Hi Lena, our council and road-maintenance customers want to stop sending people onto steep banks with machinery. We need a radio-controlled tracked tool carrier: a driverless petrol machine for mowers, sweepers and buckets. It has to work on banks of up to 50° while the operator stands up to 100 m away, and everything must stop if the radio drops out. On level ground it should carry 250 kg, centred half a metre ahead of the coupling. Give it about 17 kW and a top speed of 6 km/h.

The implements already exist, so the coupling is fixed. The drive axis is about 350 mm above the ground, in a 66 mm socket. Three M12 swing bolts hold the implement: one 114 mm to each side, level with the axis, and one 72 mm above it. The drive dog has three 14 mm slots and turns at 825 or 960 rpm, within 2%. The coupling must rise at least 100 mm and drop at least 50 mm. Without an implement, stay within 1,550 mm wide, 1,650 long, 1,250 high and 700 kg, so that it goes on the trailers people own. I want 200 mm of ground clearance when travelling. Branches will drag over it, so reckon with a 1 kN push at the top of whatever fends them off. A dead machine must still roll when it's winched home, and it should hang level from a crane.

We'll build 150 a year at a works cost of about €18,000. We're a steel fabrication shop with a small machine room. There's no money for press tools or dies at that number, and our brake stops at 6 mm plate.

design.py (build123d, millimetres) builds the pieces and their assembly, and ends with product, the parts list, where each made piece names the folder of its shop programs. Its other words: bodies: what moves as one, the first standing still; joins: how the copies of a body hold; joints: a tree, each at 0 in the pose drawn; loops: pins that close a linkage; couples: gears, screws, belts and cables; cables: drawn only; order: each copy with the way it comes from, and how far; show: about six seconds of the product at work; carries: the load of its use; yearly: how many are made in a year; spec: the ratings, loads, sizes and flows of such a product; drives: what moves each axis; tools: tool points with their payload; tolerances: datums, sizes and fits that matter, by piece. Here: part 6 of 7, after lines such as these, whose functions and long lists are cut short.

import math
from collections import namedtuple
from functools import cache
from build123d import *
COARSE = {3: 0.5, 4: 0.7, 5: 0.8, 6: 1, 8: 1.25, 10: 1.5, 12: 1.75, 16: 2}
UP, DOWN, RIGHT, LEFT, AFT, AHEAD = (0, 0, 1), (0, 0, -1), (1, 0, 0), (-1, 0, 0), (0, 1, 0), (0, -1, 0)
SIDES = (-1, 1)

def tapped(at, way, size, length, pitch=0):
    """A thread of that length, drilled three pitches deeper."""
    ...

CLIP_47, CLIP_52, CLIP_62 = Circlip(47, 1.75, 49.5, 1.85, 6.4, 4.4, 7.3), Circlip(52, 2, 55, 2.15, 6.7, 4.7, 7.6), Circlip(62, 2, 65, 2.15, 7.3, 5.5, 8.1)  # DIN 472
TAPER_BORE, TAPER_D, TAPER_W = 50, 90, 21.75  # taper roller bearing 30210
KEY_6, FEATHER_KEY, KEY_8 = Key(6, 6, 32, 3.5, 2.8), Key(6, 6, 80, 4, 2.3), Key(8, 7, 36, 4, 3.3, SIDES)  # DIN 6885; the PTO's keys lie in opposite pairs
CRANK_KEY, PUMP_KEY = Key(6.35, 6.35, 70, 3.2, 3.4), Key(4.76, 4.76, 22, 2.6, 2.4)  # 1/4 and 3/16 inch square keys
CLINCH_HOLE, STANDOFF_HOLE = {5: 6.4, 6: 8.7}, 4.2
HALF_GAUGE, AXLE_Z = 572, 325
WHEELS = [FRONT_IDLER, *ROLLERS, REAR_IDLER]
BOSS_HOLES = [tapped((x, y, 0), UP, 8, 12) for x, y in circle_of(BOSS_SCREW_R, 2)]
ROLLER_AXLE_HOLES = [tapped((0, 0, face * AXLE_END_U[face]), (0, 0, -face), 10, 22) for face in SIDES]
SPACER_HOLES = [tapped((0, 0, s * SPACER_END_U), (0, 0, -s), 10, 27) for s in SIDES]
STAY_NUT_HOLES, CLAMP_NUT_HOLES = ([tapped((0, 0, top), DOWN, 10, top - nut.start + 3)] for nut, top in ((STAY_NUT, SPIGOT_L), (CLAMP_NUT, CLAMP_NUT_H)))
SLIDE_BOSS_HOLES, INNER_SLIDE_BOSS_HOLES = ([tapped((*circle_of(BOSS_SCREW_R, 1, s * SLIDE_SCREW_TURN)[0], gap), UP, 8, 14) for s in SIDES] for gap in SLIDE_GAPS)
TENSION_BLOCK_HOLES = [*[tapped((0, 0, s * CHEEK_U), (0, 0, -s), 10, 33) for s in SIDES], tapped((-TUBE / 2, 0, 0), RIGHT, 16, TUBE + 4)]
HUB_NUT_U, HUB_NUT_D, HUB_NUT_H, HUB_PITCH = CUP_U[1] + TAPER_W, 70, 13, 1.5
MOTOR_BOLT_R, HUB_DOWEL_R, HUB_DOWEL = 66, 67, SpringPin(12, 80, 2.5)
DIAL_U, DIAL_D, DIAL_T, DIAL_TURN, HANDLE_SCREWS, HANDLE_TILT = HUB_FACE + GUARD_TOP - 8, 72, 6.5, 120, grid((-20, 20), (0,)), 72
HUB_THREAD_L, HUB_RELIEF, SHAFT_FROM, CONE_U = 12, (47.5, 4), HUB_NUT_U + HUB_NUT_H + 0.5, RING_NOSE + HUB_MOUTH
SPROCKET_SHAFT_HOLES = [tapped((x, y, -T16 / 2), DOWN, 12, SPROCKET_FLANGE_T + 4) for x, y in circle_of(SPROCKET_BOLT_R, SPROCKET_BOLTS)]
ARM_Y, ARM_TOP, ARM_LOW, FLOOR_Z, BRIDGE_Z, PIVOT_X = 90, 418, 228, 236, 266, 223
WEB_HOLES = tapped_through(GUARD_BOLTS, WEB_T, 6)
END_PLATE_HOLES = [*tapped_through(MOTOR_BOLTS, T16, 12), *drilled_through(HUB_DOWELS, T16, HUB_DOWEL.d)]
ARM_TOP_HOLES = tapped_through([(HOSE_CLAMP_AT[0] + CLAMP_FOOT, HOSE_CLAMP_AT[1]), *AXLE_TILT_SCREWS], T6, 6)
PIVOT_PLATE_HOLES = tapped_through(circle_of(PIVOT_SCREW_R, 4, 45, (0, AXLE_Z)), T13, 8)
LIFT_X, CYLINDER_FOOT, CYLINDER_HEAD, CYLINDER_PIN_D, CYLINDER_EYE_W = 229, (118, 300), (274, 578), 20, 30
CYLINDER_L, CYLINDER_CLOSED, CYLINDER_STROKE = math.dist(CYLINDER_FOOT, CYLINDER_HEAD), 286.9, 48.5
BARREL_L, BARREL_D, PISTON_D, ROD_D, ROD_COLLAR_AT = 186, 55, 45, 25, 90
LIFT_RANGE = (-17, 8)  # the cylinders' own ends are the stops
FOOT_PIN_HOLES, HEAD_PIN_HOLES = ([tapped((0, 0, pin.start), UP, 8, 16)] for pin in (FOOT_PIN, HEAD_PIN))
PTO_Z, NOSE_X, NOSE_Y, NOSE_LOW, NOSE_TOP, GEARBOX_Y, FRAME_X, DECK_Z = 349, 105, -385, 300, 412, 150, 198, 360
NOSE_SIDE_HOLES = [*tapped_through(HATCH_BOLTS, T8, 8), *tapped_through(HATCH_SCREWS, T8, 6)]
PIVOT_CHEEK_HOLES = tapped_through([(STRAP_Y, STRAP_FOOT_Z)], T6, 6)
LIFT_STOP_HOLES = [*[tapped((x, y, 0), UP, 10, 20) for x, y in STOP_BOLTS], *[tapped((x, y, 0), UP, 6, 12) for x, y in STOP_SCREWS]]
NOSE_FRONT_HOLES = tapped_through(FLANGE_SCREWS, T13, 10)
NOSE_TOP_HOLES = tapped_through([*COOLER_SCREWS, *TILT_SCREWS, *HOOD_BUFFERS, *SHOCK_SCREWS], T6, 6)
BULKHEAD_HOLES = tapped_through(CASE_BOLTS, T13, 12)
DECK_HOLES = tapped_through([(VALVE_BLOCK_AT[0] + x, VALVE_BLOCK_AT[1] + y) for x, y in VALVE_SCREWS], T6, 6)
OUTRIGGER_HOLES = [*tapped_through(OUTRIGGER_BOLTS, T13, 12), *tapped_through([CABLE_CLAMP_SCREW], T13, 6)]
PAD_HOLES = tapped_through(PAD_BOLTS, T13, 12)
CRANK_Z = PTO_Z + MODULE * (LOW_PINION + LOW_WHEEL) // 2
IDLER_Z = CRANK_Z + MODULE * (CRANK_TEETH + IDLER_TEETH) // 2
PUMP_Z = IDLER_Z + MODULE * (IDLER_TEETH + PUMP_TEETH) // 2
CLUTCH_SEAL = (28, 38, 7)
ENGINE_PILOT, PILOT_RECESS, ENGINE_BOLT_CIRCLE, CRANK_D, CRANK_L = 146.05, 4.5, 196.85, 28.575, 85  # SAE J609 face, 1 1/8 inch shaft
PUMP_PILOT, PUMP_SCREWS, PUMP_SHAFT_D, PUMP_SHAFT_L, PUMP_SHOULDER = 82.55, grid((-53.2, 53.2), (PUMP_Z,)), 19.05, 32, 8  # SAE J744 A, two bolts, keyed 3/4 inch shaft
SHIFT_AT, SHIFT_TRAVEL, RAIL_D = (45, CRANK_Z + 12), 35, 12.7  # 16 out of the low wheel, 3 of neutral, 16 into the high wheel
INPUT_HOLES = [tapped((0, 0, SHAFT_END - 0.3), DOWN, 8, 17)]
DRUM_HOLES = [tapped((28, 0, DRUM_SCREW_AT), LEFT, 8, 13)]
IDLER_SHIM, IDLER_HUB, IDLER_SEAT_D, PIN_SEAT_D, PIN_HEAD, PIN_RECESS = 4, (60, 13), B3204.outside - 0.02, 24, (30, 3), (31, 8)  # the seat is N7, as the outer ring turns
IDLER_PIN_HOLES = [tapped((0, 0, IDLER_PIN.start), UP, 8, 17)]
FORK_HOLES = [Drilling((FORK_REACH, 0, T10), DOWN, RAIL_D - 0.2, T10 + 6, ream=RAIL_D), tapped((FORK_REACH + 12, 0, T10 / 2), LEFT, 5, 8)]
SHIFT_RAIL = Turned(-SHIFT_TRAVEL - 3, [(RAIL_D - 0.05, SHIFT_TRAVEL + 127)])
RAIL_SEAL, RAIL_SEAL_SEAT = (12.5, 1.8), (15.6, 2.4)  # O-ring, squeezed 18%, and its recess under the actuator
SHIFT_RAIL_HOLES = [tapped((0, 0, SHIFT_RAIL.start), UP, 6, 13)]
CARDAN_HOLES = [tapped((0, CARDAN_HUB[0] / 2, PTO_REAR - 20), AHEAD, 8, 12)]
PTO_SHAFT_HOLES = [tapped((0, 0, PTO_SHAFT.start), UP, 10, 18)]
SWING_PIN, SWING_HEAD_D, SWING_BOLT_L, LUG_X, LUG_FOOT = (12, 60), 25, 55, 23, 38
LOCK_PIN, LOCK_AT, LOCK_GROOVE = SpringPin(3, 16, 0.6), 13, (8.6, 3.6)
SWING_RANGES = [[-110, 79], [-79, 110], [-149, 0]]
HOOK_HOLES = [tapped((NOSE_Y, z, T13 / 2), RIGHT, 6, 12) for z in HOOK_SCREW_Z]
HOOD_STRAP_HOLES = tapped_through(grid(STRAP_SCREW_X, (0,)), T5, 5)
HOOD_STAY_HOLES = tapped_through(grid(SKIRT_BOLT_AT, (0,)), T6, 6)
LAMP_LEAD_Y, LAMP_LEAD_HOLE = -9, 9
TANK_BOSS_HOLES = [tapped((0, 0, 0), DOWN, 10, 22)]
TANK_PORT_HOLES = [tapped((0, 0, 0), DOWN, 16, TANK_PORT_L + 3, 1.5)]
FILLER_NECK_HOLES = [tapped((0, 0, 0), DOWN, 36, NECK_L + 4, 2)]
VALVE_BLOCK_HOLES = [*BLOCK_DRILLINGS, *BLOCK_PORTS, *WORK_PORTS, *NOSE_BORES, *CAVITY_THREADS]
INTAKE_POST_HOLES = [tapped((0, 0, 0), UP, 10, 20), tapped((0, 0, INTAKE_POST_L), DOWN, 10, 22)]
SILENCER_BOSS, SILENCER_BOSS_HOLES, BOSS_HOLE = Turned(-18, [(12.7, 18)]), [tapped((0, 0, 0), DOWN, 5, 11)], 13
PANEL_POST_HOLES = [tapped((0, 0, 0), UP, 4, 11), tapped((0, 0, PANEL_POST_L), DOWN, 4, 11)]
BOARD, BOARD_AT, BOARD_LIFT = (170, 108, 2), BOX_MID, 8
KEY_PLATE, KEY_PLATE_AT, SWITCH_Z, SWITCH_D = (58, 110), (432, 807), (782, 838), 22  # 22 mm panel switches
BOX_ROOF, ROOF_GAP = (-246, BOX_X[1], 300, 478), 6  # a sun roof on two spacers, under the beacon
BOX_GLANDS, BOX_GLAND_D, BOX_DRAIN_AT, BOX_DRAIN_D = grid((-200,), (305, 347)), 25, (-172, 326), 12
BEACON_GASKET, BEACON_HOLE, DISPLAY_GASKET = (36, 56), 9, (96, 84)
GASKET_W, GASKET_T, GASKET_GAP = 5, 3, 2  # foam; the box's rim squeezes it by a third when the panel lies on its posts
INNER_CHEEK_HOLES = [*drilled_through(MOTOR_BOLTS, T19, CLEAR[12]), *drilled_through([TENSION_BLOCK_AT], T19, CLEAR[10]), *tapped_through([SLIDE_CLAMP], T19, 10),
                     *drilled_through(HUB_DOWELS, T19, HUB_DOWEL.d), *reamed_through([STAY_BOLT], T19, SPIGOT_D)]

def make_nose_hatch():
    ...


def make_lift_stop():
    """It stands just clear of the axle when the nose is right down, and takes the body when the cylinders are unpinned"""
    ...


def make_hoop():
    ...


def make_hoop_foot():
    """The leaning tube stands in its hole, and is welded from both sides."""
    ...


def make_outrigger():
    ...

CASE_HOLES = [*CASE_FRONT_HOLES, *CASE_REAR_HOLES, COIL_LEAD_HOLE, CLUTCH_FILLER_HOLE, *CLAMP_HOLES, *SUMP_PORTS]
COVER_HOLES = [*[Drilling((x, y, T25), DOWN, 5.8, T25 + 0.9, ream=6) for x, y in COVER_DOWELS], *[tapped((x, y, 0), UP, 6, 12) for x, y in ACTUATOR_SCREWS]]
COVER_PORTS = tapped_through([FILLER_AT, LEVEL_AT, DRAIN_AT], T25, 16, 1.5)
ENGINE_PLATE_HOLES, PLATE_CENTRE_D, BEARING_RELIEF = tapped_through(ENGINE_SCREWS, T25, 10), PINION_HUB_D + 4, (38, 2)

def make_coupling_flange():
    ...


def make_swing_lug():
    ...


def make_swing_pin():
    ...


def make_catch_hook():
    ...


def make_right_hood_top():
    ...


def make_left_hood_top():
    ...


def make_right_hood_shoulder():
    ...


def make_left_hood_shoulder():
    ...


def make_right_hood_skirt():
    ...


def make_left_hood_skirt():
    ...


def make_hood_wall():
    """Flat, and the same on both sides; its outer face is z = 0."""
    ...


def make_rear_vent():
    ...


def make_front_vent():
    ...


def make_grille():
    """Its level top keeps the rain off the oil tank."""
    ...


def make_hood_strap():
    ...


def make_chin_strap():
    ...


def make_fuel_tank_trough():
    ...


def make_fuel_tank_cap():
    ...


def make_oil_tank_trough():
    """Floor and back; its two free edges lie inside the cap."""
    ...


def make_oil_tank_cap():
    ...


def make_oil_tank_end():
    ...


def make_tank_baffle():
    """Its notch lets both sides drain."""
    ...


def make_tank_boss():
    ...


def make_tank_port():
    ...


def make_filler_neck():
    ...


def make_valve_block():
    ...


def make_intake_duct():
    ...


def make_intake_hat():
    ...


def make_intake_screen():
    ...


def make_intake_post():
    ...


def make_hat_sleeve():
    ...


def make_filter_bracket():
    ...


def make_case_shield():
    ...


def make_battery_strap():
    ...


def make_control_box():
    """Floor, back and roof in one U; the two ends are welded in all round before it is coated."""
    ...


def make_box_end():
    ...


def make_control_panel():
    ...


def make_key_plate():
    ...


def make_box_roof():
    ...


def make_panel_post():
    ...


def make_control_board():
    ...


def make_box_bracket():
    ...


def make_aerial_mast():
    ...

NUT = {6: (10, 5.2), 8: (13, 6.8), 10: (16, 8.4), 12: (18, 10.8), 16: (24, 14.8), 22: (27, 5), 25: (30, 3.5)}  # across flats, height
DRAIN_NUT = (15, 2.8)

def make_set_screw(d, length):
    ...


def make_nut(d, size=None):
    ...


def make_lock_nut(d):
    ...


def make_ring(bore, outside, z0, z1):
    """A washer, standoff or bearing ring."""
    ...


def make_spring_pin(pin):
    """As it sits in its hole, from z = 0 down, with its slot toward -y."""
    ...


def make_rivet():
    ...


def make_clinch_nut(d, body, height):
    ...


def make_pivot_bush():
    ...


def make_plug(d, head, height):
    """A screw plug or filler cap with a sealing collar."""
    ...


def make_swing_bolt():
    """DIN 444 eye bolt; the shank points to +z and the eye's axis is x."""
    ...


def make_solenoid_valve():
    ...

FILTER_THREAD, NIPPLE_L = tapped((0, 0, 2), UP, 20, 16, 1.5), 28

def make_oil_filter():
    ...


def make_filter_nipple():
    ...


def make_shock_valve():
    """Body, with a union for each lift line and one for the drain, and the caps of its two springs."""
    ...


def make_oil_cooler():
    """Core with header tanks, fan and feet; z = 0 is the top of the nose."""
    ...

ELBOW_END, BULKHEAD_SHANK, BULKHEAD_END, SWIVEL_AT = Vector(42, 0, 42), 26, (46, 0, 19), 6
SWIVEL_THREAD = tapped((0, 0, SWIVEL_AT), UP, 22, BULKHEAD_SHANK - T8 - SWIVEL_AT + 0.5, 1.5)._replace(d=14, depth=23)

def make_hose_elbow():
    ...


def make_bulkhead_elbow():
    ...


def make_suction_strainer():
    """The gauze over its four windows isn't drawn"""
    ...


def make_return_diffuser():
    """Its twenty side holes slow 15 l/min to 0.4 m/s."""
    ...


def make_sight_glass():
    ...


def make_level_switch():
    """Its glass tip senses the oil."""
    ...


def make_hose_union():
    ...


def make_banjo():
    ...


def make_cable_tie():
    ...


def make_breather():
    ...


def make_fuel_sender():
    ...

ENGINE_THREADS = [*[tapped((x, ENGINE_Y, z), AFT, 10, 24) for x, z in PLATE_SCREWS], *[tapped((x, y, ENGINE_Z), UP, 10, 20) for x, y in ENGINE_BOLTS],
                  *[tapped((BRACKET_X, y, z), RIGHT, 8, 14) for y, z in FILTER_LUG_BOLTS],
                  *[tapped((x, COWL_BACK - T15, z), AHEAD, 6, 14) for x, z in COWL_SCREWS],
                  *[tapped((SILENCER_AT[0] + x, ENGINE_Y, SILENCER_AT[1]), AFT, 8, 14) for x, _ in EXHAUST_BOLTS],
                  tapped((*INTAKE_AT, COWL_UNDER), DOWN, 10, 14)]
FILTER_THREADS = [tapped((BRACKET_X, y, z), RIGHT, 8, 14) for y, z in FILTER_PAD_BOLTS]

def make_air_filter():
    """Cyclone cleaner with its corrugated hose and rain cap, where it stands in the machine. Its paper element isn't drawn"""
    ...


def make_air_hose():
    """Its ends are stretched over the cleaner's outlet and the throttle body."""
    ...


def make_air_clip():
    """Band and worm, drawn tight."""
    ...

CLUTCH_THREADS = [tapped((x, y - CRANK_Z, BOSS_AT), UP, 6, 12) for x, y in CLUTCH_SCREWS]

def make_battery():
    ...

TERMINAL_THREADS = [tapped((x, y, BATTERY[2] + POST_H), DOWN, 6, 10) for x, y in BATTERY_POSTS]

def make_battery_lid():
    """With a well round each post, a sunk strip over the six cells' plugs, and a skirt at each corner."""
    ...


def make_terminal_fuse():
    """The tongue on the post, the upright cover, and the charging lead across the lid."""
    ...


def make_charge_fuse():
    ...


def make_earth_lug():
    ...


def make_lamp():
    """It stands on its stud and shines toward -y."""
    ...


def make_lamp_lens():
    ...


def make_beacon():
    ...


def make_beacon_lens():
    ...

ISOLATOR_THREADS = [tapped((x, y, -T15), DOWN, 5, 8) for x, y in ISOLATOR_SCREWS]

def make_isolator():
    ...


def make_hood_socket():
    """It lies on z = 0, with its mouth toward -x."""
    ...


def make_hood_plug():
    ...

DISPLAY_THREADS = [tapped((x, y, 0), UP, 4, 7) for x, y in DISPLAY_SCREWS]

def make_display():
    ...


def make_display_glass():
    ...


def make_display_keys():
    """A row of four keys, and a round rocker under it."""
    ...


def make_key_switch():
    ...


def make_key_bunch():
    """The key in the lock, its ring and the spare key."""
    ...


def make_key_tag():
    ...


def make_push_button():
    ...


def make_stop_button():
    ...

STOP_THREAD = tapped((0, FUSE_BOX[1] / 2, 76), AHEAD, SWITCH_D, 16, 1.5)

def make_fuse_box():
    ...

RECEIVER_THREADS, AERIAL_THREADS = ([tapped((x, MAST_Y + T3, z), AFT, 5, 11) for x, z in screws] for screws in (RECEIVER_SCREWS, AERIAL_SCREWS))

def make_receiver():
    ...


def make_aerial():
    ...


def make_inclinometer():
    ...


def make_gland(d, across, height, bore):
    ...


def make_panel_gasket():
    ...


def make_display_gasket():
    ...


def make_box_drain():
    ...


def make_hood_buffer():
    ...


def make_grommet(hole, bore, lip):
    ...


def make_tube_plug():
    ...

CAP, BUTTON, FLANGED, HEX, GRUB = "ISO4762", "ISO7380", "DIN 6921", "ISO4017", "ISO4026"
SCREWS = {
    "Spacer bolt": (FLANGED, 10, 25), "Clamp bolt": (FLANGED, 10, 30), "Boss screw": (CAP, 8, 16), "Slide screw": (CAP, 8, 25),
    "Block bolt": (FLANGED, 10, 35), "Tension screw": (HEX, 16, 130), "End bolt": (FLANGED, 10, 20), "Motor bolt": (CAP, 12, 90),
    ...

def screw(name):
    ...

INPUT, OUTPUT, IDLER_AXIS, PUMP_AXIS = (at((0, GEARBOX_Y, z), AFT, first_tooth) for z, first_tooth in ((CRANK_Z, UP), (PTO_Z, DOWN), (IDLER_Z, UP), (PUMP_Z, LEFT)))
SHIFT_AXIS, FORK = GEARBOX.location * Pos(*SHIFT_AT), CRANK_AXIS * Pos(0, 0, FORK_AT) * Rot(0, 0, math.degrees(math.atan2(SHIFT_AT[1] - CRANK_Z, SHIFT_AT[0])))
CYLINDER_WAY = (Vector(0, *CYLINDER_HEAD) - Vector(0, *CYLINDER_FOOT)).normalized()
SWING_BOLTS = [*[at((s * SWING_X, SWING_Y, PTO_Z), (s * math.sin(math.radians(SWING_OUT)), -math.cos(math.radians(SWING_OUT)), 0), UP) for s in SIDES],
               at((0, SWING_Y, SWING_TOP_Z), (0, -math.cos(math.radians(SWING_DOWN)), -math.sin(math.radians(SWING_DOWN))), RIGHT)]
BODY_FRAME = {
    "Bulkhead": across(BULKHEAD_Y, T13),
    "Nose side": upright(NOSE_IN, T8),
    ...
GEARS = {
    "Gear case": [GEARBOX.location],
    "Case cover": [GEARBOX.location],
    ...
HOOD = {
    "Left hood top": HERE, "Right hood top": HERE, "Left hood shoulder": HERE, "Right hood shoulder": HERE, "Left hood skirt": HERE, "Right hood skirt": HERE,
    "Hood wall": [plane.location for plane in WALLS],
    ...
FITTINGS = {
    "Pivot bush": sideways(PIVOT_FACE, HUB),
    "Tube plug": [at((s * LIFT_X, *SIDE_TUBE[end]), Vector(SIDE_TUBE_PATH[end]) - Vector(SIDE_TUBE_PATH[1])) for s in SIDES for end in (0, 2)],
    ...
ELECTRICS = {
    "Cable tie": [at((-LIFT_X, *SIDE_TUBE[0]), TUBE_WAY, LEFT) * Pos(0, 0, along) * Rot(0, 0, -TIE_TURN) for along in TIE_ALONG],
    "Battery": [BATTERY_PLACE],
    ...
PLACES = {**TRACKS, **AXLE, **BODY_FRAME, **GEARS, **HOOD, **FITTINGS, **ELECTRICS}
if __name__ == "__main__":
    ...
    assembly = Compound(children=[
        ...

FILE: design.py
        *[place * make_case_shield() for place in PLACES["Case shield"]],  # Case shield
        *[place * screw("Silencer screw") for place in PLACES["Silencer screw"]],  # Silencer screw
        *[place * make_left_hood_top() for place in PLACES["Left hood top"]],  # Left hood top
        *[place * make_right_hood_top() for place in PLACES["Right hood top"]],  # Right hood top
        *[place * make_left_hood_shoulder() for place in PLACES["Left hood shoulder"]],  # Left hood shoulder
        *[place * make_right_hood_shoulder() for place in PLACES["Right hood shoulder"]],  # Right hood shoulder
        *[place * make_left_hood_skirt() for place in PLACES["Left hood skirt"]],  # Left hood skirt
        *[place * make_right_hood_skirt() for place in PLACES["Right hood skirt"]],  # Right hood skirt

        *[place * make_hood_wall() for place in PLACES["Hood wall"]],  # Hood wall
        *[place * make_hood_strap() for place in PLACES["Hood strap"]],  # Hood strap
        *[place * make_chin_strap() for place in PLACES["Chin strap"]],  # Chin strap
        *[place * make_rear_vent() for place in PLACES["Rear vent"]],  # Rear vent
        *[place * make_front_vent() for place in PLACES["Front vent"]],  # Front vent
        *[place * make_rivet() for place in PLACES["Vent rivet"]],  # Vent rivet
        *[place * make_grille() for place in PLACES["Grille"]],  # Grille
        *[place * screw("Grille screw") for place in PLACES["Grille screw"]],  # Grille screw
        *[place * screw("Hood screw") for place in PLACES["Hood screw"]],  # Hood screw
        *[place * make_isolator() for place in PLACES["Isolator"]],  # Isolator
        *[place * screw("Isolator screw") for place in PLACES["Isolator screw"]],  # Isolator screw
        *[place * make_lamp() for place in PLACES["Lamp"]],  # Lamp
        *[place * make_lamp_lens() for place in PLACES["Lamp lens"]],  # Lamp lens
        *[place * make_grommet(LAMP_LEAD_HOLE, 5.5, 2) for place in PLACES["Lamp grommet"]],  # Lamp grommet
        *[place * make_lock_nut(6) for place in PLACES["Lamp nut"]],  # Lamp nut
        *[place * make_pivot_bush() for place in PLACES["Pivot bush"]],  # Pivot bush
        *[place * make_tube_plug() for place in PLACES["Tube plug"]],  # Tube plug
        *[place * make_lift_stop() for place in PLACES["Lift stop"]],  # Lift stop
        *[place * screw("Stop bolt") for place in PLACES["Stop bolt"]],  # Stop bolt
        *[place * make_ring(10.5, 20, 0, 2) for place in PLACES["Stop washer"]],  # Stop washer
        *[place * screw("Stop screw") for place in PLACES["Stop screw"]],  # Stop screw
        *[place * make_nose_hatch() for place in PLACES["Nose hatch"]],  # Nose hatch
        *[place * screw("Hatch bolt") for place in PLACES["Hatch bolt"]],  # Hatch bolt
        *[place * screw("Hatch screw") for place in PLACES["Hatch screw"]],  # Hatch screw
        *[place * make_bulkhead_elbow() for place in PLACES["Bulkhead elbow"]],  # Bulkhead elbow
        *[place * make_nut(22) for place in PLACES["Elbow nut"]],  # Elbow nut
        *[place * make_hose_elbow() for place in PLACES["Hose elbow"]],  # Hose elbow
        *[place * make_coupling_flange() for place in PLACES["Coupling flange"]],  # Coupling flange
        *[place * make_swing_lug() for place in PLACES["Swing lug"]],  # Swing lug
        *[place * screw("Flange screw") for place in PLACES["Flange screw"]],  # Flange screw
        *[place * make_catch_hook() for place in PLACES["Catch hook"]],  # Catch hook
        *[place * screw("Hook screw") for place in PLACES["Hook screw"]],  # Hook screw
        *[place * make_swing_bolt() for place in PLACES["Swing bolt"]],  # Swing bolt
        *[place * make_ring(13, 37, 0, 3) for place in PLACES["Swing washer"]],  # Swing washer
        *[place * make_nut(12) for place in PLACES["Swing nut"]],  # Swing nut
        *[place * make_swing_pin() for place in PLACES["Swing pin"]],  # Swing pin
        *[place * make_spring_pin(LOCK_PIN) for place in PLACES["Lock pin"]],  # Lock pin
        *[place * make_outrigger() for place in PLACES["Outrigger"]],  # Outrigger
        *[place * screw("Outrigger bolt") for place in PLACES["Outrigger bolt"]],  # Outrigger bolt
        *[place * make_hoop() for place in PLACES["Hoop"]],  # Hoop
        *[place * make_hoop_foot() for place in PLACES["Hoop foot"]],  # Hoop foot
        *[place * screw("Hoop bolt") for place in PLACES["Hoop bolt"]],  # Hoop bolt
        *[place * make_oil_tank_trough() for place in PLACES["Oil tank trough"]],  # Oil tank trough
        *[place * make_oil_tank_cap() for place in PLACES["Oil tank cap"]],  # Oil tank cap
        *[place * make_oil_tank_end() for place in PLACES["Oil tank end"]],  # Oil tank end
        *[place * make_fuel_tank_trough() for place in PLACES["Fuel tank trough"]],  # Fuel tank trough
        *[place * make_fuel_tank_cap() for place in PLACES["Fuel tank cap"]],  # Fuel tank cap
        *[place * make_tank_boss() for place in PLACES["Tank boss"]],  # Tank boss
        *[place * make_tank_port() for place in PLACES["Tank port"]],  # Tank port
        *[place * make_filler_neck() for place in PLACES["Filler neck"]],  # Filler neck
        *[place * make_tank_baffle() for place in PLACES["Tank baffle"]],  # Tank baffle
        *[place * make_suction_strainer() for place in PLACES["Suction strainer"]],  # Suction strainer
        *[place * make_return_diffuser() for place in PLACES["Return diffuser"]],  # Return diffuser
        *[place * make_sight_glass() for place in PLACES["Sight glass"]],  # Sight glass
        *[place * make_level_switch() for place in PLACES["Level switch"]],  # Level switch
        *[place * make_plug(36, 54, 18) for place in PLACES["Oil cap"]],  # Oil cap
        *[place * make_plug(36, 54, 18) for place in PLACES["Fuel cap"]],  # Fuel cap
        *[place * make_fuel_sender() for place in PLACES["Fuel sender"]],  # Fuel sender
        *[place * make_hose_union() for place in PLACES["Hose union"]],  # Hose union
        *[place * make_breather() for place in PLACES["Breather"]],  # Breather
        *[place * screw("Tank bolt") for place in PLACES["Tank bolt"]],  # Tank bolt
        *[place * screw("Post bolt") for place in PLACES["Post bolt"]],  # Post bolt
        *[place * make_valve_block() for place in PLACES["Valve block"]],  # Valve block
        *[place * screw("Valve screw") for place in PLACES["Valve screw"]],  # Valve screw
        *[place * make_set_screw(14, 10) for place in PLACES["Gallery plug"]],  # Gallery plug
        *[place * make_banjo() for place in PLACES["Banjo"]],  # Banjo
        *[place * make_solenoid_valve() for place in PLACES["Solenoid valve"]],  # Solenoid valve
        *[place * make_solenoid_valve() for place in PLACES["Relief valve"]],  # Relief valve
        *[place * make_shock_valve() for place in PLACES["Shock valve"]],  # Shock valve
        *[place * screw("Shock screw") for place in PLACES["Shock screw"]],  # Shock screw
        *[place * make_filter_nipple() for place in PLACES["Filter nipple"]],  # Filter nipple
        *[place * make_oil_filter() for place in PLACES["Oil filter"]],  # Oil filter
        *[place * make_hood_buffer() for place in PLACES["Hood buffer"]],  # Hood buffer
        *[place * make_oil_cooler() for place in PLACES["Oil cooler"]],  # Oil cooler
        *[place * screw("Cooler screw") for place in PLACES["Cooler screw"]],  # Cooler screw
        *[place * make_air_filter() for place in PLACES["Air filter"]],  # Air filter
        *[place * make_air_hose() for place in PLACES["Air hose"]],  # Air hose
        *[place * make_air_clip() for place in PLACES["Air clip"]],  # Air clip
        *[place * make_filter_bracket() for place in PLACES["Filter bracket"]],  # Filter bracket
        *[place * screw("Filter bolt") for place in PLACES["Filter bolt"]],  # Filter bolt
        *[place * make_intake_duct() for place in PLACES["Intake duct"]],  # Intake duct
        *[place * screw("Duct screw") for place in PLACES["Duct screw"]],  # Duct screw
        *[place * screw("Intake stud") for place in PLACES["Intake stud"]],  # Intake stud
        *[place * make_intake_post() for place in PLACES["Intake post"]],  # Intake post
        *[place * make_intake_screen() for place in PLACES["Intake screen"]],  # Intake screen
        *[place * make_hat_sleeve() for place in PLACES["Hat sleeve"]],  # Hat sleeve
        *[place * make_intake_hat() for place in PLACES["Intake hat"]],  # Intake hat
        *[place * screw("Hat bolt") for place in PLACES["Hat bolt"]],  # Hat bolt
        *[place * make_battery() for place in PLACES["Battery"]],  # Battery
        *[place * make_battery_lid() for place in PLACES["Battery lid"]],  # Battery lid
        *[place * make_battery_strap() for place in PLACES["Battery strap"]],  # Battery strap
        *[place * screw("Strap screw") for place in PLACES["Strap screw"]],  # Strap screw
        *[place * make_terminal_fuse() for place in PLACES["Terminal fuse"]],  # Terminal fuse
        *[place * make_charge_fuse() for place in PLACES["Charge fuse"]],  # Charge fuse
        *[place * make_earth_lug() for place in PLACES["Earth lug"]],  # Earth lug
        *[place * screw("Terminal screw") for place in PLACES["Terminal screw"]],  # Terminal screw
        *[place * make_inclinometer() for place in PLACES["Inclinometer"]],  # Inclinometer
        *[place * screw("Sensor screw") for place in PLACES["Sensor screw"]],  # Sensor screw
        *[place * make_fuse_box() for place in PLACES["Fuse box"]],  # Fuse box
        *[place * screw("Fuse box screw") for place in PLACES["Fuse box screw"]],  # Fuse box screw
        *[place * make_stop_button() for place in PLACES["Stop button"]],  # Stop button
        *[place * make_control_box() for place in PLACES["Control box"]],  # Control box
        *[place * make_box_end() for place in PLACES["Box end"]],  # Box end
        *[place * make_clinch_nut(5, 8.7, 2) for place in PLACES["Clinch nut"]],  # Clinch nut
        *[place * make_ring(3, STANDOFF_HOLE, 0, BOARD_LIFT) for place in PLACES["Board standoff"]],  # Board standoff
        *[place * make_control_board() for place in PLACES["Control board"]],  # Control board
        *[place * screw("Board screw") for place in PLACES["Board screw"]],  # Board screw
        *[place * make_panel_post() for place in PLACES["Panel post"]],  # Panel post
        *[place * screw("Post screw") for place in PLACES["Post screw"]],  # Post screw
        *[place * make_gland(BOX_GLAND_D, 29, 27, 14.2) for place in PLACES["Box gland"]],  # Box gland
        *[place * make_nut(BOX_GLAND_D) for place in PLACES["Gland nut"]],  # Gland nut
        *[place * make_box_drain() for place in PLACES["Box drain"]],  # Box drain
        *[place * make_nut(BOX_DRAIN_D, DRAIN_NUT) for place in PLACES["Drain nut"]],  # Drain nut
        *[place * make_panel_gasket() for place in PLACES["Panel gasket"]],  # Panel gasket
        *[place * make_control_panel() for place in PLACES["Control panel"]],  # Control panel
        *[place * screw("Panel screw") for place in PLACES["Panel screw"]],  # Panel screw
        *[place * make_display() for place in PLACES["Display"]],  # Display
        *[place * make_display_glass() for place in PLACES["Display glass"]],  # Display glass
        *[place * make_display_keys() for place in PLACES["Display keys"]],  # Display keys
        *[place * make_display_gasket() for place in PLACES["Display gasket"]],  # Display gasket
        *[place * screw("Display screw") for place in PLACES["Display screw"]],  # Display screw
        *[place * make_key_plate() for place in PLACES["Key plate"]],  # Key plate
        *[place * make_key_switch() for place in PLACES["Key switch"]],  # Key switch
        *[place * make_key_bunch() for place in PLACES["Key bunch"]],  # Key bunch
        *[place * make_key_tag() for place in PLACES["Key tag"]],  # Key tag
        *[place * make_rivet() for place in PLACES["Key rivet"]],  # Key rivet
        *[place * make_push_button() for place in PLACES["Push button"]],  # Push button
        *[place * make_nut(SWITCH_D) for place in PLACES["Switch nut"]],  # Switch nut
        *[place * make_beacon() for place in PLACES["Beacon"]],  # Beacon
        *[place * make_beacon_lens() for place in PLACES["Beacon lens"]],  # Beacon lens
        *[place * make_ring(*BEACON_GASKET, 0, GASKET_T) for place in PLACES["Beacon gasket"]],  # Beacon gasket
        *[place * make_grommet(BEACON_HOLE, 5, 2) for place in PLACES["Beacon grommet"]],  # Beacon grommet
        *[place * screw("Box screw") for place in PLACES["Box screw"]],  # Box screw
        *[place * make_box_roof() for place in PLACES["Box roof"]],  # Box roof
        *[place * make_ring(5.3, 15, 0, ROOF_GAP) for place in PLACES["Roof spacer"]],  # Roof spacer
        *[place * screw("Beacon screw") for place in PLACES["Beacon screw"]],  # Beacon screw
        *[place * make_cable_tie() for place in PLACES["Cable tie"]],  # Cable tie
        *[place * make_box_bracket() for place in PLACES["Box bracket"]],  # Box bracket
        *[place * screw("Tab bolt") for place in PLACES["Tab bolt"]],  # Tab bolt
        *[place * make_clinch_nut(6, 11, 4) for place in PLACES["Tab nut"]],  # Tab nut
        *[place * make_hood_socket() for place in PLACES["Hood socket"]],  # Hood socket
        *[place * make_hood_plug() for place in PLACES["Hood plug"]],  # Hood plug
        *[place * screw("Socket screw") for place in PLACES["Socket screw"]],  # Socket screw
        *[place * make_aerial_mast() for place in PLACES["Aerial mast"]],  # Aerial mast
        *[place * make_receiver() for place in PLACES["Receiver"]],  # Receiver
        *[place * make_aerial() for place in PLACES["Aerial"]],  # Aerial
        *[place * screw("Mast screw") for place in PLACES["Mast screw"]],  # Mast screw
    ])


# ---- The product
def made(material, finish, drilled=(), outside=()):
    return {"material": material, "finish": finish, "threads": [*threads_of(drilled), *outside]}


def threads_of(drilled):
    return [{"male": False, "d": h.tap, "pitch": h.pitch or COARSE[h.tap], "from": list(h.at), "to": list(Vector(h.at) + Vector(h.way) * h.tap_depth)}
            for h in drilled if h.tap]


def male(d, pitch, z0, z1, x=0, y=0):
    return [{"male": True, "d": d, "pitch": pitch, "from": [x, y, z0], "to": [x, y, z1]}]


def bought(name, material, finish, grams, threads=()):
    return {"bought": name, "material": material, "finish": finish, "grams": grams, "threads": list(threads)}


def bought_screw(kind, d, length):
    if kind != FLANGED:
        return {"bought": f"{kind} M{d}x{length}", "finish": "zinc steel"}
    return bought(f"hex flange bolt M{d} x {length}, class 8.8, zinc plated, with thread-locking patch, {kind}", "steel", "zinc steel", round(0.0062 * d * d * (length + 2.3 * d)),
                  male(d, COARSE[d], -max(length - 2 * d - 6, 0), -length))


def bought_key(key):
    return bought(f"parallel key DIN6885 A {key.width} x {key.height} x {key.length}, steel C45", "steel C45", "bright steel",
                  round(0.0075 * key.width * key.height * key.length))


def bought_circlip(clip):
    return {**bought(f"bore circlip DIN 472 {clip.bore} x {clip.t}, groove {clip.groove} x {clip.slot}", "spring steel", "blackened steel",
                     round(0.018 * clip.bore * clip.band * clip.t, 1)), "flexible": True}


def bought_spring_pin(pin):
    return bought(f"slotted spring pin ISO 8752 {pin.d} x {pin.length}, heavy duty", "spring steel", "blackened steel",
                  round(0.023 * (pin.d - pin.wall) * pin.wall * pin.length, 1))


S355, DC01, BAR, C45, ALLOY, CASE_STEEL = "structural steel S355", "steel DC01", "free-cutting steel 11SMnPb30", "steel C45", "alloy steel 42CrMo4", "case-hardening steel 16MnCr5"
AL_SHEET, AL_PLATE, BRONZE, STAINLESS = "aluminium 5052-H32", "aluminium 6061-T6", "phosphor bronze", "stainless steel 304"
ZINC, BLACK, RED, BRIGHT, MESH = "zinc steel", "#161616 paint", "#f02a0c paint", "bright steel", "#2a2a2a paint"
ENGINE = ("V-twin petrol motor 17.2 kW at 3600 rpm, injection with fuel pump, electric start, 12 V 30 A alternator, blower, exhaust manifold, "
          f"SAE J609 face with pilot {ENGINE_PILOT} and four M10 on {ENGINE_BOLT_CIRCLE}, keyed shaft {CRANK_D} x {CRANK_L}")
MOTOR = "hydraulic wheel motor 315 cc, 210 bar, spring-applied brake, speed sensor, dowelled flange, long splined shaft 1 1/4 inch, 14 teeth"
FREEWHEEL = "manual freewheel hub 1500 N m with detented dial, six M12 on 90, for a splined shaft 1 1/4 inch, 14 teeth"
PUMPS = ("tandem axial piston pump 2 x 10 cc with 12 V proportional control, charge pump, relief, bypass and brake valves, and 2 cc gear pump, "
         f"SAE A with keyed shaft {PUMP_SHAFT_D} x {PUMP_SHAFT_L}, suction elbow for hose of 19 bore")
CYLINDER = f"hydraulic cylinder {PISTON_D}/{ROD_D} x {CYLINDER_STROKE}, made to length, eye ends for 20 mm pins, dirt collar on the rod, hose-burst valve in each port, 180 bar"
CLUTCH = "oil-bath multi-disc clutch with brake, 100 N m, 12 V 30 W"
ACTUATOR = f"self-locking linear actuator 12 V 500 N, 8 mm/s, stroke {SHIFT_TRAVEL}, with end switches and position signal"
TAPER = "taper roller bearing 30210, 50 x 90 x 21.75"
BEARING_6206, BEARING_2206 = "deep groove ball bearing 6206-2RS C3, 30 x 62 x 16", "self-aligning ball bearing 2206-2RS, 30 x 62 x 20"
BEARING_6205, BEARING_3204 = "deep groove ball bearing 6205-2RS C3, 25 x 52 x 15", "double-row angular contact ball bearing 3204, 20 x 47 x 20.6"
TERMINAL_FUSE = "battery terminal fuse 200 A with cover, for an M6 post, and fused charging lead 12 V 10 A"
DISPLAY_NAME, KEY_SWITCH = "colour display with keys, CAN, 12 V 4 W, IP67", "key switch 22 mm, off, run, start, 12 V 15 A, IP67 with panel seal, two keys on a ring and tag"
HOOD_CONNECTOR = "latching two-pole battery connector 12 V 175 A with two auxiliary contacts 20 A, finger-proof"
BATTERY_NAME, LAMP, BEACON_NAME = "sealed AGM lead battery YTX15L, 12 V 13 Ah", "LED work lamp 12 V 10 W with bracket", "LED beacon 12 V 8 W, amber, IP67"

MADE = {
    **dict.fromkeys(["Outer beam plate", "Inner beam plate", "Slide plate", "Tension yoke"], made(S355, ZINC)),
    "Left outer cheek plate": made(S355, ZINC), "Inner cheek plate": made(S355, ZINC, INNER_CHEEK_HOLES),
    **dict.fromkeys(["Spacer sleeve", "Inner sleeve", "Slide bush", "End washer", "Hat sleeve"], made(BAR, ZINC)),
    "Slide boss": made(BAR, ZINC, SLIDE_BOSS_HOLES), "Stay nut": made(BAR, ZINC, STAY_NUT_HOLES), "Clamp nut": made(BAR, ZINC, CLAMP_NUT_HOLES),
    "Cross spacer": made(BAR, ZINC, SPACER_HOLES), "Axle boss": made(BAR, ZINC, BOSS_HOLES), "Tension block": made(S355, ZINC, TENSION_BLOCK_HOLES),
    "Roller axle": made(C45, "blackened steel", ROLLER_AXLE_HOLES), **dict.fromkeys(["Idler disc", "Roller disc"], made(C45, BLACK)),
    "Hub ring": made(BAR, ZINC), "Wrap guard": made(BAR, ZINC),
    "Sprocket shaft": made(ALLOY, "blackened steel", SPROCKET_SHAFT_HOLES, male(TAPER_BORE, HUB_PITCH, HUB_THREAD_L - SHAFT_FROM, -SHAFT_FROM)),
    "Sprocket": made("wear steel 450 HB", BLACK), "Cap handle": made(S355, RED),
    **dict.fromkeys(["Axle floor", "Bridge plate", "Arm rib", "Lifting eye", "Foot lug", "Nose floor", "Pivot boss", "Bed rail", "Engine bed", "Rear post",
                     "Post disc", "Front rib", "Side tube", "Rod lug", "Tube tab", "Nose hatch", "Hoop", "Hoop foot", "Stop plate", "Battery stop",
                     "Lift tower", "Post sleeve", "Tail plate"], made(S355, BLACK)),
    **{name: made(S355, BLACK, holes) for name, holes in {
        "Front web": WEB_HOLES, "Rear web": WEB_HOLES, "Pivot plate": PIVOT_PLATE_HOLES, "Arm end plate": END_PLATE_HOLES, "Arm top": ARM_TOP_HOLES,
        "Bulkhead": BULKHEAD_HOLES, "Nose side": NOSE_SIDE_HOLES, "Nose front": NOSE_FRONT_HOLES, "Nose top": NOSE_TOP_HOLES, "Pivot cheek": PIVOT_CHEEK_HOLES,
        "Deck": DECK_HOLES, "Outrigger pad": PAD_HOLES, "Outrigger": OUTRIGGER_HOLES, "Hood stay": HOOD_STAY_HOLES, "Tank boss": TANK_BOSS_HOLES,
        "Tank port": TANK_PORT_HOLES, "Filler neck": FILLER_NECK_HOLES, "Lift stop": LIFT_STOP_HOLES}.items()},
    **dict.fromkeys(["Tank stand", "Box bracket", "Aerial mast", "Oil tank trough", "Oil tank cap", "Fuel tank trough", "Fuel tank cap", "Control box",
                     "Box end", "Control panel"], made(DC01, BLACK)),
    "Tank baffle": made(DC01, BRIGHT),
    "Belly guard": made(AL_SHEET, "aluminium"), "Key plate": made(AL_SHEET, "aluminium"), "Battery strap": made(DC01, BLACK),
    "Pivot pin": made(ALLOY, ZINC), "Foot pin": made(ALLOY, ZINC, FOOT_PIN_HOLES), "Head pin": made(ALLOY, ZINC, HEAD_PIN_HOLES),
    "Gear case": made("aluminium A356", BLACK, CASE_HOLES), "Case cover": made(AL_PLATE, BLACK, [*COVER_HOLES, *COVER_PORTS]),
    "Engine adapter": made(AL_PLATE, BLACK), "Valve block": made(AL_PLATE, "aluminium", VALVE_BLOCK_HOLES),
    **dict.fromkeys(["Gear cluster", "Low wheel", "High wheel", "Pump gear", "PTO dog"], made(CASE_STEEL, BRIGHT)), "Clutch drum": made(CASE_STEEL, BRIGHT, DRUM_HOLES),
    "Input shaft": made(ALLOY, BRIGHT, INPUT_HOLES), "Output shaft": made(ALLOY, BRIGHT), "PTO shaft": made(ALLOY, "blackened steel", PTO_SHAFT_HOLES),
    "Shift fork": made(BRONZE, "bronze", FORK_HOLES), "Shift rail": made(C45, BRIGHT, SHIFT_RAIL_HOLES),
    "PTO housing": made(BAR, ZINC), "Coupling flange": made(S355, ZINC), "Swing lug": made(S355, ZINC), "Catch hook": made(S355, ZINC, HOOK_HOLES),
    **dict.fromkeys([f"{side} hood {panel}" for side in ("Left", "Right") for panel in ("top", "shoulder", "skirt")] + ["Hood wall", "Chin strap"], made(DC01, RED)),
    "Hood strap": made(DC01, RED, HOOD_STRAP_HOLES), **dict.fromkeys(["Grille", "Rear vent", "Front vent"], made(DC01, MESH)),
    **dict.fromkeys(["Silencer guard", "Heat shield"], made(STAINLESS, "stainless steel")),
    **dict.fromkeys(["Intake duct", "Intake hat", "Intake screen"], made("aluminium 3003-H14", MESH)),
    "Intake post": made(AL_PLATE, "aluminium", INTAKE_POST_HOLES), "Panel post": made(AL_PLATE, "aluminium", PANEL_POST_HOLES), "Control board": made("FR4", "green"),
    "Engine plate": made(AL_PLATE, BLACK, ENGINE_PLATE_HOLES), **dict.fromkeys(["Pump pinion", "Idler gear"], made(CASE_STEEL, BRIGHT)),
    "Idler pin": made(ALLOY, BRIGHT, IDLER_PIN_HOLES), "Swing pin": made(ALLOY, ZINC), "Case shield": made(STAINLESS, "stainless steel"),
    "Oil tank end": made(DC01, BLACK), **dict.fromkeys(["Guard bow", "Guard bar"], made(S355, BLACK)),
    "Right outer cheek plate": made(S355, ZINC), "Guard block": made(AL_PLATE, "aluminium"), "Box roof": made(AL_SHEET, "aluminium"),
    **dict.fromkeys(["Nose gusset", "Stay post", "Battery cradle", "Filter bracket"], made(S355, BLACK)),
    **dict.fromkeys(["Cowl cap", "Cowl trough", "Cowl end"], made(AL_SHEET, BLACK)),
    **dict.fromkeys(["Silencer shell", "Silencer front", "Silencer back", "Silencer baffle", "Exhaust pipe", "Exhaust flange", "Tail pipe"], made(STAINLESS, "stainless steel")),
    "Silencer boss": made(STAINLESS, "stainless steel", SILENCER_BOSS_HOLES),
    "Inner slide boss": made(BAR, ZINC, INNER_SLIDE_BOSS_HOLES), "Inner slide bush": made(BAR, ZINC),
}
BOUGHT = {
    **{name: bought_screw(*size) for name, size in SCREWS.items()},
    "Hatch bolt": {**bought_screw(*SCREWS["Hatch bolt"]), "finish": "blackened steel"},
    **{name: {"bought": standard, "finish": ZINC} for name, standard in {
        "Tension nut": "ISO4032 M16", "Lamp nut": "ISO7040 M6", "Swing nut": "ISO4032 M12", "Plate dowel": "ISO2338 6x35",
        **dict.fromkeys(["Tab nut", "Cheek nut", "Cowl nut"], "CLINCH M6"), "Case washer": "ISO7089 M12", "Stop washer": "ISO7089 M10", "Key rivet": "RIVET 4x3.04",
        "Case dowel": "ISO2338 6x20", "Vent rivet": "RIVET 4x3.04", "Clinch nut": "CLINCH M5", "Board standoff": "STANDOFF M3x8",
        **{f"{shaft} bearing {ring}": "BEARING 6204" for shaft in ("Input", "Quill") for ring in ("inner", "outer")}}.items()},
    "Roller bearing outer": bought(BEARING_6205, "bearing steel 100Cr6", "blackened steel", 66),
    "Roller bearing inner": bought(BEARING_6205, "bearing steel 100Cr6", "ground steel", 64),
    **dict.fromkeys(["Idler bearing outer", "Idler bearing inner"], bought(BEARING_3204, "bearing steel 100Cr6", "ground steel", 80)),
    "Roller circlip": bought_circlip(CLIP_52), "PTO circlip": bought_circlip(CLIP_62), "Idler circlip": bought_circlip(CLIP_47),
    "Idler shim": bought(f"support rings DIN 988 20 x 28, {IDLER_SHIM} mm in all", "steel", BRIGHT, 9),
    "Rail seal": {"bought": "ORING {}x{}".format(*RAIL_SEAL), "finish": "black rubber"},
    **{name: bought_key(key) for name, key in {"Feather key": FEATHER_KEY, "Small key": KEY_6, "Crank key": CRANK_KEY, "Pump key": PUMP_KEY, "PTO key": KEY_8}.items()},
    "Output bearing outer": bought(BEARING_6206, "bearing steel 100Cr6", "ground steel", 100),
    "Output bearing inner": bought(BEARING_6206, "bearing steel 100Cr6", "ground steel", 100),
    **dict.fromkeys(["PTO bearing outer", "PTO bearing inner"], bought(BEARING_2206, "bearing steel 100Cr6", "ground steel", 130)),
    "Cardan joint": bought("needle-bearing cardan joint 600 N m, sealed, swing 73, both yokes bored 30 with two keyways", "steel", "blackened steel", 1500, threads_of(CARDAN_HOLES)),
    "Taper cup": bought(TAPER, "bearing steel 100Cr6", "ground steel", 178), "Taper cone": bought(TAPER, "bearing steel 100Cr6", "ground steel", 362),
    "Hub seal": bought("rotary shaft seal 60 x 90 x 10, type AS, nbr", "rubber", "black rubber", 60),
    "Case seal": bought("rotary shaft seal 30 x 47 x 7, type A, nbr", "rubber", "black rubber", 15),
    "Pivot bush": bought("flanged plain bush 40 x 44 x 30, flange 52, steel-backed bronze with PTFE", "bronze", "bronze", 70),
    "Pivot shim": bought("support and shim rings DIN 988 40 x 50, 2.8 mm or as measured", "steel", BRIGHT, 15),
    "Pin washer": bought("large washer ISO7093 M8", "steel", ZINC, 6), "Swing washer": bought("large washer ISO7093 M12", "steel", ZINC, 22),
    "Swing bolt": bought(f"eye bolt DIN 444 B M12 x {SWING_BOLT_L}, class 8.8", "steel", ZINC, 75, male(12, 1.75, SWING_BOLT_L - 30, SWING_BOLT_L)),
    "Belt": bought("rubber track belt 250 x 86.5 x 34, steel cords and cores", "rubber", "#2e2e2e rubber", 34000),
    "Freewheel hub": bought(FREEWHEEL, "steel", "blackened steel", 2000),
    "Hub dial": bought(FREEWHEEL, "steel", "blackened steel", 270, threads_of([tapped((x, y, DIAL_T), DOWN, 5, DIAL_T) for x, y in HANDLE_SCREWS])),
    "Hub nut": bought("self-locking slotted shaft nut GUK M50 x 1.5", "steel", ZINC, 170, threads_of([tapped((0, 0, 0), UP, TAPER_BORE, HUB_NUT_H, HUB_PITCH)])),
    "Hub dowel": bought_spring_pin(HUB_DOWEL), "Lock pin": bought_spring_pin(LOCK_PIN),
    "Case plug": bought("oil filler plug M16 x 1.5 with vent", "steel", ZINC, 35, male(16, 1.5, 0, -10)),
    "Drain plug": bought("magnetic oil drain plug M16 x 1.5 with sealing ring", "steel", ZINC, 35, male(16, 1.5, 0, -10)),
    "Level plug": bought("oil level plug M16 x 1.5 with sealing ring", "steel", ZINC, 35, male(16, 1.5, 0, -10)),
    "Wall plug": bought("taper screw plug DIN906 M10x1, steel, hexagon socket 5", "steel", "blackened steel", 4, male(10, 1, 0, -8)),
    "Clutch seal": bought("rotary shaft seal {} x {} x {}, type A, fkm".format(*CLUTCH_SEAL), "rubber FKM", "black rubber", 8),
    "Engine shim": bought("square shim 35 x 35 for M10, 1 mm or as measured", "stainless steel", "stainless steel", 9),
    "Fuel cap": bought("fuel filler cap M36 x 2 with seal", "PA6", "black plastic", 40, male(36, 2, 0, -10)),
    "Oil cap": bought("pressurised oil filler cap M36 x 2, tight to 0.2 bar, with filtered vacuum valve", "PA6", "black plastic", 45, male(36, 2, 0, -10)),
    "Fuel sender": bought("tubular fuel level sender M16 x 1.5, 330 long, 10 to 180 ohms", "stainless steel", "stainless steel", 130, male(16, 1.5, 0, -12)),
    "Breather": bought("tank breather with rollover valve M16 x 1.5", "stainless steel", "stainless steel", 160, male(16, 1.5, 0, -12)),
    "Wheel motor": bought(MOTOR, "cast iron", BLACK, 15000), "Wheel motor shaft": bought(MOTOR, "steel", BRIGHT, 1200),
    "Cylinder barrel": bought(CYLINDER, "steel", BLACK, 2300), "Cylinder rod": bought(CYLINDER, "steel, hard chromed", "chrome", 1250),
    "Cylinder collar": bought(CYLINDER, "rubber NBR", "black rubber", 3),
    "Pump set": bought(PUMPS, "aluminium", MESH, 13500),
    "Pump shaft": bought(PUMPS, "steel", BRIGHT, 400),
    "Solenoid valve": bought("proportional 2/2 poppet cartridge valve M20 x 1.5, shut both ways without current, 12 V 18 W", "steel", BLACK, 320, male(20, 1.5, 0, -13)),
    "Relief valve": bought("proportional relief cartridge valve M20 x 1.5, 155 bar at most, open without current, 12 V 18 W", "steel", BLACK, 320, male(20, 1.5, 0, -13)),
    **dict.fromkeys(["Gallery plug", "Sump plug"], bought("taper screw plug DIN906 M14x1.5, steel, hexagon socket 7", "steel", "blackened steel", 10, male(14, 1.5, 0, -10))),
    "Hose union": bought("straight hose union M16 x 1.5 with seal and crimped ferrule", "steel", ZINC, 60, male(16, 1.5, 0, -10)),
    "Banjo": bought("banjo hose fitting M12 x 1.5 with seals and crimped ferrule", "steel", ZINC, 55, male(12, 1.5, 0, -8)),
    "Hood buffer": bought("rubber buffer 20 x 20 with one stud M6 x 10", "rubber", "black rubber", 14, male(6, 1, 0, -10)),

    "Oil filter": bought("spin-on return oil filter M20 x 1.5 with bypass, 10 micron", "steel", BLACK, 350, threads_of([FILTER_THREAD])),
    "Filter nipple": bought("threaded nipple M20 x 1.5 x 28 for a spin-on filter, hexagon socket 12", "steel", ZINC, 40, male(20, 1.5, -NIPPLE_L / 2, NIPPLE_L / 2)),
    "Shock valve": bought("double shock and anti-cavitation valve, set to 175 bar, 20 l/min, line body with drain port", "aluminium", "aluminium", 520),
    "Suction strainer": bought("tank suction strainer M36 x 2, 125 micron, with swivel elbow and ferrule for hose of 19 bore", "steel", ZINC, 420, male(36, 2, 0, -12)),
    "Return diffuser": bought("tank return diffuser M36 x 2, 25 l/min, with swivel elbow and ferrule for hose of 10 bore", "steel", ZINC, 400, male(36, 2, 0, -12)),
    "Sight glass": bought("domed oil sight glass M16 x 1.5 with seal", "PA12", "clear", 6, male(16, 1.5, 0, -10)),
    "Level switch": bought("optical oil level switch M16 x 1.5 with seal, 12 V", "stainless steel", "stainless steel", 60, male(16, 1.5, 0, -10)),
    "Oil cooler": bought("oil cooler with fan 12 V 80 W and temperature sensor", "aluminium", BLACK, 3800),
    "Hose elbow": bought("hydraulic swivel elbow M22 x 1.5 with ferrule for hose of 13 bore", "steel", ZINC, 170, threads_of([SWIVEL_THREAD])),
    "Bulkhead elbow": bought("hydraulic bulkhead elbow M22 x 1.5 with ferrule for hose of 13 bore", "steel", ZINC, 200, male(22, 1.5, 0, -BULKHEAD_SHANK)),
    "Elbow nut": bought("bulkhead lock nut M22 x 1.5", "steel", ZINC, 10, threads_of([tapped((0, 0, 0), UP, 22, NUT[22][1], 1.5)])),
    "Cable tie": {**bought("cable tie 4.8 x 200, UV-proof polyamide", "PA66", "black plastic", 1), "flexible": True},
    "Hose clamp": bought("hose clamp 22 mm with foot", "steel", ZINC, 70),
    "Engine": bought(ENGINE, "aluminium", "#242424 paint", 38000, threads_of(ENGINE_THREADS)),
    "Crankshaft": bought(ENGINE, "steel", BRIGHT, 900),
    "Air filter": bought("cyclone air filter with paper element, outlet 45, corrugated intake hose and rain cap", "PP", "#2a2a2a plastic", 1100, threads_of(FILTER_THREADS)),
    "Air hose": bought("moulded clean-air hose elbow 90 degrees, bore 45, wall 4", "rubber EPDM", "black rubber", 85),
    "Air clip": bought("worm-drive hose clip DIN 3017, 40 to 60 x 9", "stainless steel", "stainless steel", 22),
    "Exhaust gasket": bought("two-bolt exhaust gasket, bore 29, holes at 60, graphite on steel", "steel", "blackened steel", 9),
    "Cowl gasket": bought("self-adhesive EPDM foam strip 5 x 3", "foam", "black rubber", 2),
    "Clutch coil": bought(CLUTCH, "steel", "blackened steel", 500, threads_of(CLUTCH_THREADS)), "Clutch pack": bought(CLUTCH, "steel", BRIGHT, 950),
    "Shift actuator": bought(ACTUATOR, "aluminium", BLACK, 380), "Actuator rod": bought(ACTUATOR, "steel", "chrome", 60, male(6, 1, SHIFT_RAIL.start, SHIFT_RAIL.start + 10)),
    "Battery": bought(BATTERY_NAME, "PP", "black plastic", 4200), "Battery lid": bought(BATTERY_NAME, "PP", "#f05a14 plastic", 400, threads_of(TERMINAL_THREADS)),
    "Terminal fuse": bought(TERMINAL_FUSE, "PA6", "black plastic", 45), "Charge fuse": bought(TERMINAL_FUSE, "PA6", "white plastic", 8),
    "Earth lug": bought("angled cable lug 25 mm2, M6, with insulating boot", "copper", "black rubber", 20),
    "Lamp": bought(LAMP, "aluminium", BLACK, 260, male(6, 1, 0, -12)), "Lamp lens": bought(LAMP, "PC", "chrome", 8),
    "Beacon": bought(BEACON_NAME, "PC", "black plastic", 220), "Beacon lens": bought(BEACON_NAME, "PC", "#ffa000 plastic", 60),
    "Isolator": bought("battery isolator switch 12 V 250 A, IP67", "PA6", "black plastic", 150, threads_of(ISOLATOR_THREADS)),
    "Hood socket": bought(HOOD_CONNECTOR, "PA6", "black plastic", 110), "Hood plug": bought(HOOD_CONNECTOR, "PA6", "black plastic", 100),
    "Display": bought(DISPLAY_NAME, "PC", "#202224 plastic", 230, threads_of(DISPLAY_THREADS)),
    "Display glass": bought(DISPLAY_NAME, "glass", "#8d959c plastic", 10), "Display keys": bought(DISPLAY_NAME, "silicone", "#b4aaa4 rubber", 3),
    "Key switch": bought(KEY_SWITCH, "PA6", "black plastic", 50, male(SWITCH_D, 1.5, 0, -14)),
    "Key bunch": bought(KEY_SWITCH, "brass", "nickel", 20), "Key tag": bought(KEY_SWITCH, "PP", "#c98a6a plastic", 2),
    "Push button": bought("metal push button 22 mm, 1 NO, 12 V, IP67 with panel seal", "stainless steel", "stainless steel", 45, male(SWITCH_D, 1.5, 0, -14)),
    "Roof spacer": bought(f"spacer sleeve 5.3 x 15 x {ROOF_GAP}", "aluminium", "aluminium", 3),
    "Stop button": bought("screw-in emergency stop mushroom M22 x 1.5, latching, two NC contacts 12 V 10 A", "PA6", "red plastic", 60, male(SWITCH_D, 1.5, 0, -14)),
    "Switch nut": bought("panel nut M22 x 1.5", "brass", "nickel", 8, threads_of([tapped((0, 0, 0), UP, SWITCH_D, 5, 1.5)])),
    "Fuse box": bought("sealed fuse and relay box 12 V 60 A with two stop relays, starter, fan and shift relays and engine controller", "PA6", "#262626 plastic", 900,
                       threads_of([STOP_THREAD])),
    "Receiver": bought("radio receiver 2.4 GHz, CAN, two stop relays, 12 V 3 W", "aluminium", "aluminium", 420, threads_of(RECEIVER_THREADS)),
    "Aerial": bought("rod aerial 2.4 GHz with foot", "PA6", "black plastic", 50, threads_of(AERIAL_THREADS)),
    "Inclinometer": bought("two-axis inclinometer, 60 degrees, CAN, 12 V 0.5 W", "aluminium", BLACK, 110),
    "Lead through": bought("oil-tight lead-through M12 x 1.5 for a 5 mm cable", "brass", "nickel", 14, male(12, 1.5, 0, -8)),
    "Box gland": bought("cable gland M25 x 1.5, cable 10 to 17 mm, IP68", "PA6", "black plastic", 18, male(BOX_GLAND_D, 1.5, 0, -8)),
    "Gland nut": bought("gland locknut M25 x 1.5", "brass", "nickel", 7, threads_of([tapped((0, 0, 0), UP, BOX_GLAND_D, NUT[BOX_GLAND_D][1], 1.5)])),
    "Panel gasket": bought("self-adhesive EPDM foam strip 5 x 3", "foam", "black rubber", 2),
    "Display gasket": bought("self-adhesive EPDM foam strip 5 x 3", "foam", "black rubber", 1),
    "Beacon gasket": bought("self-adhesive EPDM foam ring {} x {} x 3".format(*BEACON_GASKET), "foam", "black rubber", 1),
    "Beacon grommet": bought("sealing grommet 9 x 5 x 1.5, IP67", "rubber EPDM", "black rubber", 1),
    "Box drain": bought("drain and vent plug M12 x 1.5 with seal, IP66", "PA6", "black plastic", 3, male(BOX_DRAIN_D, 1.5, 0, -6)),
    "Drain nut": bought("gland locknut M12 x 1.5", "brass", "nickel", 2, threads_of([tapped((0, 0, 0), UP, BOX_DRAIN_D, DRAIN_NUT[1], 1.5)])),
    "Lamp grommet": bought("rubber grommet 9 x 5.5 x 1.5", "rubber", "black rubber", 1),
    "Tube plug": bought("push-in end cap for round tube 31.75 x 2.4", "LDPE", "black plastic", 5),
}


def copies(*names, side=0):
    """All copies of these pieces, or the left (-1) or right (1) half of them."""
    lists = [[f"{name}-{k + 1}" for k in range(len(PLACES[name]))] for name in names]
    return [copy for row in lists for copy in (row[:len(row) // 2] if side < 0 else row[len(row) // 2:] if side else row)]


def some(name, *numbers):
    return [f"{name}-{k}" for k in numbers]


def place_of(copy):
    name, number = copy.rsplit("-", 1)
    return PLACES[name][int(number) - 1]


def on_side(side, *names, face=0):
    """The copies on one track, or on its inner (-1) or outer (1) face."""
    def wanted(x):
        return x * side > PIVOT_X and (not face or (abs(x) - HALF_GAUGE) * face > 0)
    return [copy for copy in copies(*names) if wanted(place_of(copy).position.X)]


def around(hub, among):
    """Those of the copies that lie on a wheel's axis."""
    return [copy for copy in among if math.dist(tuple(place_of(copy).position)[1:], hub) < 1]


def joined(how, holder, *names):
    """Each copy of the named pieces with its holder; both are listed in the same order, left before right."""
    holders = copies(holder) if isinstance(holder, str) else holder
    rows = [copies(name) if isinstance(name, str) else name for name in names]
    return [[copy, holders[k * len(holders) // len(row)], how] for row in rows for k, copy in enumerate(row)]


def put(names, way=UP, travel=40):
    return [{"put": copies(names) if isinstance(names, str) else names, "from": list(way), "travel": travel}]


def each(names, way=UP, travel=40):
    return [step for copy in copies(*names) for step in put([copy], way, travel)]


def from_sides(names, travel=40, way=1):
    """Left and right copies, from outside, or from the middle if way is -1."""
    return [step for s in SIDES for step in put(copies(*names, side=s), (s * way, 0, 0), travel)]


def drive(names, travel=0, way=1):
    """Screws, nuts and rings go in along their own axis; those that come from one side share a step."""
    batches = {}
    for copy in copies(names) if isinstance(names, str) else names:
        batches.setdefault(tuple(round(way * v, 5) + 0 for v in place_of(copy).z_axis.direction), []).append(copy)
    return [step for axis, batch in batches.items() for step in put(batch, axis, travel or SCREWS[batch[0].rsplit("-", 1)[0]][2] + 1)]


def group(name, steps, way, travel):
    return [{"group": name, "steps": steps}, *put(["@" + name], way, travel)]


def hinge(name, on, point, axis, **more):
    return {"name": name, "type": "hinge", "on": on, "moves": name, "at": list(point), "axis": list(axis), **more}


def slide(name, on, point, axis, travel):
    return {"name": name, "type": "slide", "on": on, "moves": name, "at": list(point), "axis": list(axis), "range": travel}


SIDE_NAME = {-1: "left", 1: "right"}
WHEEL_NAMES = ["front idler", "front roller", "rear roller", "rear idler"]
WHEEL_PARTS = ("Roller axle", "Idler disc", "Roller disc", "Roller bearing inner", "End washer", "End bolt")
SWING_NAMES = ["left swing bolt", "right swing bolt", "top swing bolt"]
PTO_END = len(PLACES["End bolt"])
MOVING = {
    "crankshaft": copies("Crankshaft", "Crank key", "Clutch drum", "Drum screw", "Pump pinion"),
    "input shaft": [*copies("Clutch pack", "Input shaft", "Feather key", "Input bearing inner"), "Small key-1", "Pin washer-6", "Pin screw-6"],
    "cluster": copies("Gear cluster"),
    "pto": [*copies("Output shaft", "PTO key", "Low wheel", "High wheel", "Cardan joint", "Cardan screw", "PTO shaft", "PTO dog", "Output bearing inner", "PTO bearing inner"),
            f"End washer-{PTO_END}", f"End bolt-{PTO_END}"],
    "pump idler": copies("Idler gear", "Idler bearing outer", "Idler circlip"),
    "pumps": copies("Pump shaft", "Pump gear", "Pump key", "Quill bearing inner"),
    "shift": copies("Shift rail", "Shift fork", "Fork screw", "Actuator rod"),
    **{name: [f"Swing {part}-{k}" for part in ("bolt", "washer", "nut")] for k, name in enumerate(SWING_NAMES, 1)},
}
BODIES = {
    "frame": copies("Axle floor"),
    "lift": [*[copy for copy in copies(*BODY_FRAME, *GEARS, *HOOD, *FITTINGS, *ELECTRICS) if not any(copy in body for body in MOVING.values())],
             *copies("Head pin"), *some("Pin washer", 2, 4, 5), *some("Pin screw", 2, 4, 5), "Hose clamp-3", "Clamp screw-3",
             "Inclinometer-1", *some("Sensor screw", 1, 2)],
    **MOVING,
    **{f"{name} sprocket": on_side(s, "Sprocket", "Sprocket shaft", "Sprocket bolt", "Taper cone", "Hub nut", "Freewheel hub", "Wheel motor shaft")
       for s, name in SIDE_NAME.items()},
    **{f"{name} dial": on_side(s, "Hub dial", "Cap handle", "Handle screw") for s, name in SIDE_NAME.items()},
    **{f"{name} {wheel}": around(hub, on_side(s, *WHEEL_PARTS)) for s, name in SIDE_NAME.items() for wheel, hub in zip(WHEEL_NAMES, WHEELS)},
    **{f"{name} {part}": copies(*pieces, side=s) for s, name in SIDE_NAME.items()
       for part, pieces in (("barrel", ["Cylinder barrel"]), ("rod", ["Cylinder rod", "Cylinder collar"]))},
}
JOINTS = [
    *[hinge(f"{name} sprocket", "frame", (s * HALF_GAUGE, 0, AXLE_Z), RIGHT) for s, name in SIDE_NAME.items()],
    *[hinge(f"{name} dial", f"{name} sprocket", (s * (HALF_GAUGE + DIAL_U), 0, AXLE_Z), (s, 0, 0), range=[0, DIAL_TURN],
            holds_by=on_side(s, "Hub dial", "Freewheel hub")) for s, name in SIDE_NAME.items()],
    *[hinge(f"{name} {wheel}", "frame", (s * HALF_GAUGE, *hub), RIGHT) for s, name in SIDE_NAME.items() for wheel, hub in zip(WHEEL_NAMES, WHEELS)],
    hinge("lift", "frame", (0, 0, AXLE_Z), RIGHT, range=list(LIFT_RANGE)),
    *[hinge(f"{name} barrel", "frame", (s * LIFT_X, *CYLINDER_FOOT), RIGHT, range=[-25, 15]) for s, name in SIDE_NAME.items()],
    *[slide(f"{name} rod", f"{name} barrel", (s * LIFT_X, *CYLINDER_HEAD), CYLINDER_WAY, [CYLINDER_CLOSED - CYLINDER_L, CYLINDER_CLOSED + CYLINDER_STROKE - CYLINDER_L])
      for s, name in SIDE_NAME.items()],
    *[hinge(name, "lift", (0, GEARBOX_Y, z), AFT)
      for name, z in (("pto", PTO_Z), ("input shaft", CRANK_Z), ("crankshaft", CRANK_Z), ("pump idler", IDLER_Z), ("pumps", PUMP_Z))],
    slide("shift", "lift", SHIFT_AXIS.position, AFT, [0, SHIFT_TRAVEL]),
    hinge("cluster", "shift", INPUT.position, AFT),
    *[hinge(name, "lift", bolt.position, bolt.x_axis.direction, range=swing, holds_by="hand") for name, bolt, swing in zip(SWING_NAMES, SWING_BOLTS, SWING_RANGES)],
]
